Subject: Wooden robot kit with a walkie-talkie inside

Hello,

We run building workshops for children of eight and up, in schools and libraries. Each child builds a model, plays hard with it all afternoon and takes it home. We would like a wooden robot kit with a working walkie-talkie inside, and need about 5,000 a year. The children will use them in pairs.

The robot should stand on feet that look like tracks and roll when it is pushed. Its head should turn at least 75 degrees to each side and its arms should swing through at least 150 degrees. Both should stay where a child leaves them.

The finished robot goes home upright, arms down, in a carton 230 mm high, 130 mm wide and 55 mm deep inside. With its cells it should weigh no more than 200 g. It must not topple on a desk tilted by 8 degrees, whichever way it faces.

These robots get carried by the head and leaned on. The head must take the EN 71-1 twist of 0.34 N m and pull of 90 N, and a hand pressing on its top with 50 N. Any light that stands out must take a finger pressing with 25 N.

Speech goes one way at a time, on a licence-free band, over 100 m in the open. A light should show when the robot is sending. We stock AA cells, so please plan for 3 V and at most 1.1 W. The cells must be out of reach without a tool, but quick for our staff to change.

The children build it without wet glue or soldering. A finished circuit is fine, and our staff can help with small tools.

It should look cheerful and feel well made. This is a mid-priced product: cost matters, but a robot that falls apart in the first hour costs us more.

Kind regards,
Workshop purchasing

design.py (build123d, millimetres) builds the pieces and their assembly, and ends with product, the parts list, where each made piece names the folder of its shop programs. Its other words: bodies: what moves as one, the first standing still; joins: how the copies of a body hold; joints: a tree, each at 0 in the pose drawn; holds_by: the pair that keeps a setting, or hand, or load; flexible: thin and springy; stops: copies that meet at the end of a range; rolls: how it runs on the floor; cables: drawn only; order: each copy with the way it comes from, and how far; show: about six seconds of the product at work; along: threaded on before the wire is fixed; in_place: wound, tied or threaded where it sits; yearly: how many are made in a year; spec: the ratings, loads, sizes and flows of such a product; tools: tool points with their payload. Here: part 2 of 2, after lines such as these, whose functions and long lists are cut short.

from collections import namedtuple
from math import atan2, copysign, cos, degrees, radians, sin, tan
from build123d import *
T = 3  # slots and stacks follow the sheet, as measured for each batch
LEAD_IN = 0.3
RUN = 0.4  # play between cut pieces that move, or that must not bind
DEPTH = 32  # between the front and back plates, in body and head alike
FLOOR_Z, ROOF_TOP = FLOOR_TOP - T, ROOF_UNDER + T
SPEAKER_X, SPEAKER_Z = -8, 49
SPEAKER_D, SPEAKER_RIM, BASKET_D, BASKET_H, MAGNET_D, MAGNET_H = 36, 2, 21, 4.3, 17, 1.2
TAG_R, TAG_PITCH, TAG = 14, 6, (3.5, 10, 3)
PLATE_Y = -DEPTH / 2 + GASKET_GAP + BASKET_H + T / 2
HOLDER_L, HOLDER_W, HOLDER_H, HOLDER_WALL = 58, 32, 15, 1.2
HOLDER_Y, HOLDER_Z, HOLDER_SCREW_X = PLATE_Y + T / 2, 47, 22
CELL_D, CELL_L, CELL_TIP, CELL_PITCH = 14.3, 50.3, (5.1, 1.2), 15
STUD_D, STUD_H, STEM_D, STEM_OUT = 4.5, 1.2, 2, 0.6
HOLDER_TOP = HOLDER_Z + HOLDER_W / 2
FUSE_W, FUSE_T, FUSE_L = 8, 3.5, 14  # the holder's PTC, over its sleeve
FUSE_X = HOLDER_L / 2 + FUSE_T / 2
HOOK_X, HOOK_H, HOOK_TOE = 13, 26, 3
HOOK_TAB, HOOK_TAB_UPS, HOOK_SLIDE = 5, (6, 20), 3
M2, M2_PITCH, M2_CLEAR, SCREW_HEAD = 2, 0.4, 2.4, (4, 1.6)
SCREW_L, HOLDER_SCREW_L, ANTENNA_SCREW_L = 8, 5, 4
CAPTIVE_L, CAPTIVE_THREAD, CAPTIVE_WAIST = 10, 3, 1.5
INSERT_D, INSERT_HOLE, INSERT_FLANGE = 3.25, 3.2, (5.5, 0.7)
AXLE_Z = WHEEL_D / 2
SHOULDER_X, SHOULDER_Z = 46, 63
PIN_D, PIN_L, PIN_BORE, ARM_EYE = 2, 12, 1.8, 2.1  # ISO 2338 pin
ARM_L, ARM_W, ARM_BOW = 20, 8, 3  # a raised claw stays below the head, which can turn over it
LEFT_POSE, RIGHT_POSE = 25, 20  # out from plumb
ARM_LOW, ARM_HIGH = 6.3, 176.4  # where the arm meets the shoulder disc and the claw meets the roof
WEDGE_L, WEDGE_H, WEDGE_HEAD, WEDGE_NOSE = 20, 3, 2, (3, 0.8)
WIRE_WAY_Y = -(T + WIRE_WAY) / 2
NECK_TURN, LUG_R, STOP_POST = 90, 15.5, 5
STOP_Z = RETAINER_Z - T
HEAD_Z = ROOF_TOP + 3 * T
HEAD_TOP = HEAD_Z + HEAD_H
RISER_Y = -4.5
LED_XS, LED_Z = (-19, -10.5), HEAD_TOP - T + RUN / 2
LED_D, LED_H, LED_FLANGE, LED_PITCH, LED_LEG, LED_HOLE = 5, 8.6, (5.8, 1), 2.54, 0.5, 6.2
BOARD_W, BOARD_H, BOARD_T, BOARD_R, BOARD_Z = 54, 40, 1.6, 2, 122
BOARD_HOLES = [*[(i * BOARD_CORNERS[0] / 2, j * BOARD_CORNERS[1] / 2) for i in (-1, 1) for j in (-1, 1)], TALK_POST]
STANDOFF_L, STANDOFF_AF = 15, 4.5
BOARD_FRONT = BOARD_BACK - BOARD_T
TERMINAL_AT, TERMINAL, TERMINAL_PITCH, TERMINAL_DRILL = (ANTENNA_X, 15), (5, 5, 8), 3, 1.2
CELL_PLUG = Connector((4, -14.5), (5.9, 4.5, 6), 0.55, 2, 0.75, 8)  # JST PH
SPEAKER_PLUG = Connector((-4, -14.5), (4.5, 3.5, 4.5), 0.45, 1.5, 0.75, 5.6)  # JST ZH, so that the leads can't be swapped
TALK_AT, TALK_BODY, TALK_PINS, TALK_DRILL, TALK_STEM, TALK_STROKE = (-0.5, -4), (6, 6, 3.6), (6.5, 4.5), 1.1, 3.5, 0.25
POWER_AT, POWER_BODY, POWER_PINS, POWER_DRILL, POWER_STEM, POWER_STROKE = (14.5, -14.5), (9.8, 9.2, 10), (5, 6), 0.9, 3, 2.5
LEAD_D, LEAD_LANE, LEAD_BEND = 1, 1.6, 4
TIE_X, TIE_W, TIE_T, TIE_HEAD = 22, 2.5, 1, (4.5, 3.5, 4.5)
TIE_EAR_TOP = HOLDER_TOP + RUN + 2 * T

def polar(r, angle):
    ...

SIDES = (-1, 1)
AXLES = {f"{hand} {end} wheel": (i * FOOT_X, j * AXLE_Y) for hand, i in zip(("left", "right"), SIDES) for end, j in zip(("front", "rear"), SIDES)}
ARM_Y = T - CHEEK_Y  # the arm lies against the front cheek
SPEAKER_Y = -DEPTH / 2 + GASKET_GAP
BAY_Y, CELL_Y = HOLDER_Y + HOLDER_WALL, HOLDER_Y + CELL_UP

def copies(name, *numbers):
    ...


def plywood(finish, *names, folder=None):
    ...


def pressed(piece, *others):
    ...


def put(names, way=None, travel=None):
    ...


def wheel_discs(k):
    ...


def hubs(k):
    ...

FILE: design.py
ABOVE, BELOW, FRONT, REAR, LEFT, RIGHT = [0, 0, 1], [0, 0, -1], [0, -1, 0], [0, 1, 0], [-1, 0, 0], [1, 0, 0]
FRONT_CHEEKS = ["Yellow cheek-1", "Teal cheek-1"]
ARMS, LAMPS = ["Left arm-1", "Arm-1"], ["Left lamp-1", "Lamp-1"]
BODY_SIDES, HEAD_SIDES = ["Left body side-1", "Body side-1"], ["Left head side-1", "Head side-1"]
OVER_ROOF, UNDER_ROOF = ["Neck ring-2", "Neck waist-1", "Neck ring-1", "Neck journal-1"], ["Neck ring-3", "Neck stop-1"]
NECK_STACK = ["Head floor-1", *OVER_ROOF, *UNDER_ROOF]
SOLDERED = ["Antenna terminal-1", "Green LED-1", "Red LED-1", "Microphone-1", "Cell socket-1", "Speaker socket-1", "Talk switch-1", "Power switch-1"]
PLUGS = ["Cell plug-1", "Speaker plug-1"]
POSTS = range(1, len(BOARD_HOLES) + 1)


def foot_steps(n):
    """Both wheels are stacked on their axles, then the plates and hubs go on from both sides."""
    wheels = (2 * n, 2 * n + 1)
    steps = []
    for k in wheels:
        steps.append({"group": f"wheel {k + 1}", "steps": [put(f"Axle-{k + 1}"), *[put(disc, RIGHT, 25) for disc in wheel_discs(k)]]})
    steps += [put(f"Foot plate-{2 * n + 1}"), *[put(f"@wheel {k + 1}", RIGHT, 12) for k in wheels], put(f"Foot plate-{2 * n + 2}", RIGHT, 12)]
    return steps + [put([hubs(k)[0] for k in wheels], LEFT, 8), put([hubs(k)[1] for k in wheels], RIGHT, 8)]


def shoulder_steps(n):
    return [put(f"Rear cheek-{n}"), put(f"Pin-{n}", FRONT, 15), put(f"Sleeve-{n + 2}", REAR, 8), put(f"Shoulder washer-{n}", FRONT, 10),
            put(ARMS[n - 1], FRONT, 10), put(f"Sleeve-{n}", FRONT, 8), put(FRONT_CHEEKS[n - 1], FRONT, 8), put(f"Shoulder disc-{n}", (RIGHT, LEFT)[n - 1], 10)]


def up_the_neck(name, kind):
    """A plug comes on its lead from the open chest, up the wires' way, over the keys' heads and into its socket."""
    (x, up), (_, thick, high) = kind.at, kind.size
    y, z = BOARD_FRONT - (kind.top + high / 4) / 2, BOARD_Z + up - kind.off
    out_y, over_z = y - high + high / 4 - RUN, HEAD_Z + 2 * T + RUN / 2 + thick / 2
    return {"put": [name], "path": [[0, out_y - y, 0], [0, 0, over_z - z], [-x, WIRE_WAY_Y - out_y, 0], [0, 0, STOP_Z - RUN - thick / 2 - over_z], [0, -DEPTH / 2, 0]]}


def lead(colour, start, lane, kind, pole):
    """One core: through the cable tie, round a bow of slack behind the chest, up its lane between the neck keys, and round a loop into its plug."""
    lane_x, tied_y, tied_z = lane * LEAD_LANE, PLATE_Y + copysign(LEAD_D / 2, lane), TIE_EAR_TOP + (1 + pole / 2) * LEAD_D
    x, y, z = kind.at[0] + pole * kind.pitch / 2, BOARD_FRONT - kind.top, BOARD_Z + kind.at[1]
    loop_y, low_z = BOARD_FRONT - CELL_PLUG.top - LEAD_D, HOLDER_TOP + LEAD_LANE
    bow_x, bow_y = TIE_X / 2 + lane_x / 2, -DEPTH / 2 + T + lane * LEAD_D
    body = [*start, *[([TIE_X + i * 3 * T / 2, tied_y, tied_z], LEFT) for i in (1, -1)],
            ([bow_x + LEAD_BEND / 2, bow_y, low_z], BELOW), ([bow_x - LEAD_BEND / 2, bow_y, low_z - LEAD_BEND], LEFT)]
    head = [([lane_x, WIRE_WAY_Y, STOP_Z - T], ABOVE), ([lane_x, WIRE_WAY_Y, z - 3 * LEAD_BEND], ABOVE),
            ([(lane_x + x) / 2, loop_y, z - 2 * LEAD_BEND], FRONT), ([x, loop_y - LEAD_BEND, z - LEAD_BEND], ABOVE),
            ([x, loop_y, z], REAR), ([x, y, z], REAR)]
    return {"d": LEAD_D, "finish": f"{colour} plastic", "through": [["body", *point] for point in body] + [["head", *point] for point in head]}


def from_fuse():
    """From the top of the fuse's sleeve."""
    return [([FUSE_X, CELL_Y, HOLDER_Z + (CELL_PITCH + FUSE_L) / 2], ABOVE), ([FUSE_X, CELL_Y - LEAD_BEND, TIE_EAR_TOP], FRONT)]


def from_minus():
    """From the lower cell's spring, and up behind the fuse."""
    x, y, z = HOLDER_L / 2 + STEM_OUT + LEAD_D / 2, CELL_Y + FUSE_W / 2 + LEAD_D, HOLDER_Z - CELL_PITCH / 2
    return [([x, CELL_Y, z], REAR), ([x, y, z + LEAD_BEND], ABOVE), ([FUSE_X, y, HOLDER_TOP], ABOVE),
            ([FUSE_X, PLATE_Y + LEAD_BEND + LEAD_D, TIE_EAR_TOP + 3 * LEAD_D / 2], FRONT)]


def from_speaker(pole):
    """From its solder tag, and up between chest and speaker plate."""
    x, y, z = SPEAKER_X + TAG_R + TAG[0] / 2, SPEAKER_Y + (SPEAKER_RIM + TAG[2]) / 2, SPEAKER_Z - pole * TAG_PITCH / 2
    return [([x, y, z], RIGHT), ([HOLDER_SCREW_X, y - LEAD_LANE, z + LEAD_BEND], RIGHT),
            ([FUSE_X + (1 + pole) * LEAD_LANE / 2, y - LEAD_LANE, HOLDER_TOP], ABOVE)]


# The plywood is basswood, of 0.5 g/cm3. Its colour is UV print on one face alone, and all cut edges stay brown
TEAL, YELLOW, SLATE, WHITE = "#35bdb5 paint", "#ebc62b paint", "#33303f paint", "#e6f1f2 paint"
BARE, SCORCHED = "plywood", "#5a392b"  # unprinted: seen on its face, or only on its laser-cut edge
HOLDER = "battery holder 2 x AA with lead and sleeved resettable PTC fuse, holds 0.5 A"
TALK, POWER = "tactile switch 6 x 6 with cap, 12 V 50 mA", "latching push switch C&K PVA1 with cap, 32 V 0.1 A"
NYLON = {"finish": "white plastic", "material": "PA6"}
NYLON_SCREW = {"bought": f"ISO7045 M{M2}x{SCREW_L}", **NYLON, "grams": 0.05}


def tapped(low, high):
    return [{"male": False, "d": M2, "pitch": M2_PITCH, "from": [0, 0, low], "to": [0, 0, high]}]


product = {
    "name": "Plywood robot intercom",
    "yearly": 5000,
    "pieces": {
        **plywood(TEAL, "Chest", "Body side", "Body roof", "Foot plate", "Arm", "Face plate", "Head back", "Head side", "Head roof"),
        **plywood(TEAL, "Left body side", "Left arm", "Left head side"),
        **plywood(BARE, "Body back", "Door", "Door hook", "Rear cheek"),
        **plywood(SCORCHED, "Body floor", "Speaker plate", "Cell frame", "Wheel disc", "Axle", "Head floor", "LED shelf"),
        **plywood(SCORCHED, "Neck ring", "Neck waist", "Neck journal", "Neck stop", "Neck key", "Neck wedge"),
        **plywood(SLATE, "Hub"),
        **plywood(WHITE, "Lamp", "Left lamp"),
        **plywood(YELLOW, "Shoulder disc"),
        **plywood(YELLOW, "Yellow cheek", folder="front_cheek"),
        **plywood(TEAL, "Teal cheek", folder="front_cheek"),
        "Neck spacer": {"folder": "neck_spacer", "material": "PET", "finish": "white plastic"},
        "Neck washer": {"folder": "neck_washer", "material": "foam", "finish": "black foam"},  # open-cell PU, 6 kPa
        "Shoulder washer": {"folder": "shoulder_washer", "material": "foam", "finish": "black foam"},  # microcellular PU, 40 kPa
        "Speaker gasket": {"folder": "speaker_gasket", "material": "foam", "finish": "black foam"},
        "Antenna": {"folder": "antenna", "material": "phosphor bronze", "finish": "tin"},
        "Radio board": {"folder": "radio_board", "material": "FR4", "finish": "green"},
        "Antenna terminal": {"bought": "single-pole PCB screw terminal, M2", "finish": "tin", "material": "brass", "grams": 0.9,
                             "threads": tapped(BOARD_FRONT - RISER_Y, TERMINAL[2])},
        "Antenna screw": {"bought": f"ISO7045 M{M2}x{ANTENNA_SCREW_L}"},
        "Green LED": {"bought": "LED 5 mm green 20 mA, legs formed", "finish": "#3fae4a plastic", "material": "epoxy", "grams": 0.3},
        "Red LED": {"bought": "LED 5 mm red 20 mA, legs formed", "finish": "#c8242c plastic", "material": "epoxy", "grams": 0.3},
        "Microphone": {"bought": "electret microphone 9.7 mm on a stand-off, 3 V 0.5 mA", "finish": "black felt", "material": "aluminium", "grams": 1},
        "Cell socket": {"bought": "JST B2B-PH-K socket, 2 A", **NYLON, "grams": 0.15},
        "Cell plug": {"bought": "JST PHR-2 plug, 2 A", **NYLON, "grams": 0.1},
        "Speaker socket": {"bought": "JST B2B-ZR socket, 1 A", **NYLON, "grams": 0.1},
        "Speaker plug": {"bought": "JST ZHR-2 plug, 1 A", **NYLON, "grams": 0.05},
        "Talk switch": {"bought": TALK, "finish": "black plastic", "material": "PA6", "grams": 0.3},
        "Talk button": {"bought": TALK, "finish": "black plastic", "material": "PA6", "grams": 0.3},
        "Power switch": {"bought": POWER, "finish": "black plastic", "material": "PA6", "grams": 0.7},
        "Power button": {"bought": POWER, "finish": "red plastic", "material": "PA6", "grams": 0.3},
        "Speaker": {"bought": "speaker 36 x 5.5 mm, 8 ohm 0.5 W, with lead and self-adhesive back", "finish": "blackened steel", "material": "steel", "grams": 7},
        "Cell holder": {"bought": HOLDER, "finish": "black plastic", "material": "PP", "grams": 6},
        "Plus stud": {"bought": HOLDER, "finish": "nickel", "material": "brass", "grams": 0.15},
        "Minus spring": {"bought": HOLDER, "finish": "nickel", "material": "spring steel", "grams": 0.2},
        "Cell": {"bought": "CELL AA"},
        "Fuse": {"bought": HOLDER, "finish": "black plastic", "material": "epoxy", "grams": 0.3},
        "Pull ribbon": {"bought": "polyester satin ribbon, 6 mm", "finish": "red fabric", "material": "fabric", "grams": 0.1, "flexible": True},
        "Cable tie": {"bought": "cable tie 2.5 x 100", **NYLON, "grams": 0.1},
        "Holder screw": {"bought": f"ISO7045 M{M2}x{HOLDER_SCREW_L}"},  # bought with a locking patch
        "Door screw": {"bought": f"captive pan head screw M{M2} x {CAPTIVE_L}, waisted, cross recess", "finish": "zinc steel", "material": "steel", "grams": 0.25,
                       "threads": [{"male": True, "d": M2, "pitch": M2_PITCH, "from": [0, 0, CAPTIVE_THREAD - CAPTIVE_L], "to": [0, 0, -CAPTIVE_L]}]},
        "Screw keeper": {"bought": f"nylon retaining washer for a captive M{M2} screw", **NYLON, "grams": 0.01, "flexible": True},
        "Board screw": NYLON_SCREW, "Back screw": NYLON_SCREW,
        "Standoff": {"bought": "nylon standoff M2 x 15, tapped through", **NYLON, "grams": 0.25, "threads": tapped(0, STANDOFF_L)},
        "Insert": {"bought": "flanged knurled press-in insert M2", "finish": "brass", "material": "brass", "grams": 0.25, "threads": tapped(-INSERT_FLANGE[1], T - LEAD_IN)},
        "Pin": {"bought": f"ISO2338 {PIN_D}x{PIN_L}"},
        "Sleeve": {"bought": "flanged push-on sleeve for a 2 mm shaft", "finish": "#a9adad rubber", "material": "TPE", "grams": 0.06},
    },
    "bodies": {
        "body": ["Body floor-1"],
        "head": [*NECK_STACK, *copies("Neck key", 1, 2), "Neck wedge-1", "Neck spacer-1", "Neck washer-1",
                 *HEAD_SIDES, *LAMPS, "Head roof-1", "LED shelf-1", "Face plate-1", "Head back-1",
                 "Radio board-1", *SOLDERED, *PLUGS, "Antenna-1", "Antenna screw-1",
                 *[c for name in ("Standoff", "Board screw", "Back screw") for c in copies(name, *POSTS)]],
        "left arm": [ARMS[0]],
        "right arm": [ARMS[1]],
        **{name: [f"Axle-{k + 1}", *wheel_discs(k), *hubs(k)] for k, name in enumerate(AXLES)},
        "talk button": ["Talk button-1"],
        "power button": ["Power button-1"],
    },
    "joins": [
        *[j for deck_copy in ("Body floor-1", "Body roof-1") for j in pressed(deck_copy, "Chest-1", "Body back-1", "Cell frame-1")],
        *pressed("Speaker plate-1", "Body floor-1", *BODY_SIDES, "Insert-1", "Insert-2"),
        *pressed("Body floor-1", *copies("Foot plate", 1, 2, 3, 4)),
        *[j for k in range(len(AXLES)) for j in pressed(f"Axle-{k + 1}", *wheel_discs(k), *hubs(k))],
        *[j for n in (1, 2) for c in (FRONT_CHEEKS[n - 1], f"Rear cheek-{n}") for j in pressed(c, f"Shoulder disc-{n}", BODY_SIDES[n - 1])],
        *[j for n in (1, 2) for j in pressed(f"Pin-{n}", f"Rear cheek-{n}", *copies("Sleeve", n, n + 2))],
        *[j for n in (1, 2) for j in pressed(f"Neck key-{n}", *NECK_STACK, "Neck wedge-1")],
        *[j for side in HEAD_SIDES for j in pressed(side, "Head floor-1", "Face plate-1", "Head back-1")],
        *pressed("Head roof-1", "Head back-1", *LAMPS),
        *pressed("Door-1", "Door hook-1", "Door hook-2"),
        *pressed("Cell frame-1", "Insert-3"),
        *pressed("Door screw-1", "Screw keeper-1"),
        ["Speaker gasket-1", "Speaker-1", "glue"],  # self-adhesive foam
        ["Speaker-1", "Speaker plate-1", "glue"],  # by the film on its basket
        *[["Radio board-1", c, "solder"] for c in SOLDERED],
        ["Fuse-1", "Plus stud-2", "solder"],
        *pressed("Cell holder-1", *copies("Plus stud", 1, 2), *copies("Minus spring", 1, 2)),  # riveted in as sold
        ["Cable tie-1", "Speaker plate-1", "tie"],
        ["Cell plug-1", "Cell socket-1", "press"], ["Speaker plug-1", "Speaker socket-1", "press"],  # friction locks
        *[[f"Cell-{n}", "Cell holder-1", "snap"] for n in (1, 2)],
    ],
    "joints": [
        {"name": "neck", "type": "hinge", "on": "body", "moves": "head", "at": [0, 0, ROOF_TOP], "axis": ABOVE,
         "range": [-NECK_TURN, NECK_TURN], "holds_by": ["Neck washer-1", "Body roof-1"]},
        {"name": "left shoulder", "type": "hinge", "on": "body", "moves": "left arm", "at": [-SHOULDER_X, 0, SHOULDER_Z], "axis": REAR,
         "range": [ARM_LOW - LEFT_POSE, ARM_HIGH - LEFT_POSE], "holds_by": ["Shoulder washer-1", ARMS[0]]},
        {"name": "right shoulder", "type": "hinge", "on": "body", "moves": "right arm", "at": [SHOULDER_X, 0, SHOULDER_Z], "axis": FRONT,
         "range": [ARM_LOW - RIGHT_POSE, ARM_HIGH - RIGHT_POSE], "holds_by": ["Shoulder washer-2", ARMS[1]]},
        *[{"name": name, "type": "hinge", "on": "body", "moves": name, "at": [x, y, AXLE_Z], "axis": RIGHT} for name, (x, y) in AXLES.items()],
        {"name": "talk", "type": "slide", "on": "head", "moves": "talk button", "at": [TALK_AT[0], DEPTH / 2, BOARD_Z + TALK_AT[1]], "axis": FRONT, "range": [0, TALK_STROKE]},
        # The power button latches part of the way in, and the next push frees it
        {"name": "power", "type": "slide", "on": "head", "moves": "power button", "at": [POWER_AT[0], DEPTH / 2, BOARD_Z + POWER_AT[1]], "axis": FRONT, "range": [0, POWER_STROKE]},
    ],
    "stops": [
        *[{"joint": "neck", "at": i * NECK_TURN, "between": ["Neck stop-1", "Cell frame-1"]} for i in SIDES],
        *[{"joint": joint, "at": angle - pose, "between": [ARMS[n - 1], other]}
          for n, joint, pose in ((1, "left shoulder", LEFT_POSE), (2, "right shoulder", RIGHT_POSE))
          for angle, other in ((ARM_LOW, f"Shoulder disc-{n}"), (ARM_HIGH, "Body roof-1"))],
    ],
    "tools": [{"on": ARMS[n - 1], "at": [side * (SHOULDER_X + polar(ARM_L, pose)[1]), ARM_Y, SHOULDER_Z - polar(ARM_L, pose)[0]], "payload_kg": 0}
              for n, side, pose in ((1, -1, LEFT_POSE), (2, 1, RIGHT_POSE))],  # the claws are rigid and grip nothing
    "rolls": {"along": FRONT, "wheels": [[name, *wheel_discs(k)] for k, name in enumerate(AXLES)]},
    # One rail: 3 V from two AA cells, 0.36 A at its peak. Plus stud > fuse > red core > J1 > Q1 > Q6 > board > black core > minus spring.
    # Speaker, 8 ohm, 0.34 A at its peak: bridge Q2 to Q5, with dead time > beads > J2 > blue and white core. Cores of 28 AWG and both plugs bear 1 A, at which the fuse trips.
    # The rail also feeds the microphone (preamplifier U3), the talk button and both LEDs (controller U1) and the radio U2, whose antenna stands in the terminal J3.
    # These work down to 1.8 V; the loudest word leaves 1.9 V from cells of 1.15 V. There is no motor; the power switch cuts everything through Q6.
    # U1 is flashed at the board's test pads. Its program is software, and is not written here.
    "cables": [
        lead("blue", from_speaker(-1), -1.5, SPEAKER_PLUG, -1),
        lead("white", from_speaker(1), -0.5, SPEAKER_PLUG, 1),
        lead("red", from_fuse(), 0.5, CELL_PLUG, -1),
        lead("black", from_minus(), 1.5, CELL_PLUG, 1),
        {"d": LEAD_D, "finish": "nickel", "through": [  # the holder's link from cell to cell
            ["body", [-HOLDER_L / 2 - STEM_OUT - LEAD_D / 2, CELL_Y, HOLDER_Z + i * CELL_PITCH / 2], ABOVE] for i in SIDES]},
    ],
    "order": [
        put("Body floor-1"),
        {"group": "left foot", "steps": foot_steps(0)}, put("@left foot", BELOW, 10),
        {"group": "right foot", "steps": foot_steps(1)}, put("@right foot", BELOW, 10),
        {"group": "frame", "steps": [put("Cell frame-1"), put("Insert-3", FRONT, 8)]}, put("@frame", ABOVE, 10),
        {"group": "cell bay", "steps": [
            put("Speaker plate-1"), put(copies("Insert", 1, 2), FRONT, 8),
            put(["Cell holder-1", *copies("Plus stud", 1, 2), *copies("Minus spring", 1, 2), "Fuse-1"], REAR, 10),
            put("Pull ribbon-1", REAR, 20), put(copies("Holder screw", 1, 2), REAR, 30), put("Speaker-1", FRONT, 15)]},
        put("@cell bay", ABOVE, 55),
        put(BODY_SIDES[0], LEFT, 10), put(BODY_SIDES[1], RIGHT, 10),
        {"group": "left shoulder", "steps": shoulder_steps(1)}, put("@left shoulder", LEFT, 10),
        {"group": "right shoulder", "steps": shoulder_steps(2)}, put("@right shoulder", RIGHT, 10),
        {"group": "neck", "steps": [
            put("Head floor-1"), put(copies("Neck key", 1, 2), ABOVE, 32),
            *[put(c, BELOW, 32) for c in (*OVER_ROOF, "Body roof-1", "Neck spacer-1", "Neck washer-1", *UNDER_ROOF)],
            put("Neck wedge-1", RIGHT, WEDGE_L)]},
        put("@neck", ABOVE, 20), put("Body back-1", REAR, 10),
        {"group": "radio", "steps": [
            put("Radio board-1"), *[put(c, FRONT, 8) for c in SOLDERED[:-2]],
            put(["Talk switch-1", "Talk button-1"], REAR, 8), put(["Power switch-1", "Power button-1"], REAR, 8),
            put(copies("Standoff", *POSTS), REAR, 8), put(copies("Board screw", *POSTS), FRONT, 12)]},
        {"group": "head", "steps": [
            put("Head roof-1"), put(HEAD_SIDES[0], LEFT, 8), put(HEAD_SIDES[1], RIGHT, 8), put("@radio", BELOW, 65),
            put("Head back-1", REAR, 10), put(copies("Back screw", *POSTS), REAR, 12), put("LED shelf-1", FRONT, 16),
            put("Antenna-1", ABOVE, 15), put("Antenna screw-1", FRONT, 10)]},
        put("@head", ABOVE, 12),
        up_the_neck(PLUGS[0], CELL_PLUG), up_the_neck(PLUGS[1], SPEAKER_PLUG), {"put": ["Cable tie-1"], "in_place": "tied"},
        put("Speaker gasket-1", FRONT, 8), put("Chest-1", FRONT, 10), put("Face plate-1", FRONT, 10), put(LAMPS, ABOVE, 10),
        put("Cell-1", REAR, 28), put("Cell-2", REAR, 28), put("Screw keeper-1", REAR, 8),
        {"group": "door", "steps": [put("Door-1"), {"put": copies("Door hook", 1, 2), "path": [[0, 0, -HOOK_SLIDE], [0, -10, 0]]}]},
        {"put": ["@door"], "path": [[0, 0, HOOK_TOE], [0, 12, 0]]},
        put("Door screw-1", REAR, 14),
    ],
    "show": [
        {"move": {"power": POWER_STROKE}, "seconds": 0.3},
        {"light": True, "seconds": 0.4},
        {"move": {"roll": 70}, "seconds": 1.2},
        {"move": {"neck": -50}, "seconds": 0.7},
        {"move": {"neck": 50}, "seconds": 1},
        {"move": {"neck": 0, "talk": TALK_STROKE}, "seconds": 0.6},
        {"move": {"left shoulder": 130, "right shoulder": 135}, "seconds": 1},
        {"move": {"left shoulder": 60, "right shoulder": 65}, "seconds": 0.5},
        {"move": {"left shoulder": 130, "right shoulder": 135}, "seconds": 0.5},
        {"move": {"left shoulder": 0, "right shoulder": 0, "talk": 0, "roll": 0}, "seconds": 1.2},
    ],
    # The neck bears the torque and tension tests of EN 71-1, the head a hand that pushes the robot along, and an LED a finger.
    "spec": {"grams": 140, "volts": 3, "watts": 1.1,
             "loads": [{"joint": "neck", "newton_metres": 0.34}, {"on": "Head roof-1", "newtons": 50, "way": BELOW, "at": [0, 0, HEAD_TOP]},
                       {"on": "Head floor-1", "newtons": 90, "way": ABOVE, "at": [0, 0, HEAD_Z]},
                       {"on": "Red LED-1", "newtons": 25, "way": BELOW, "at": [LED_XS[1], RISER_Y, LED_Z + LED_H]}]},
}
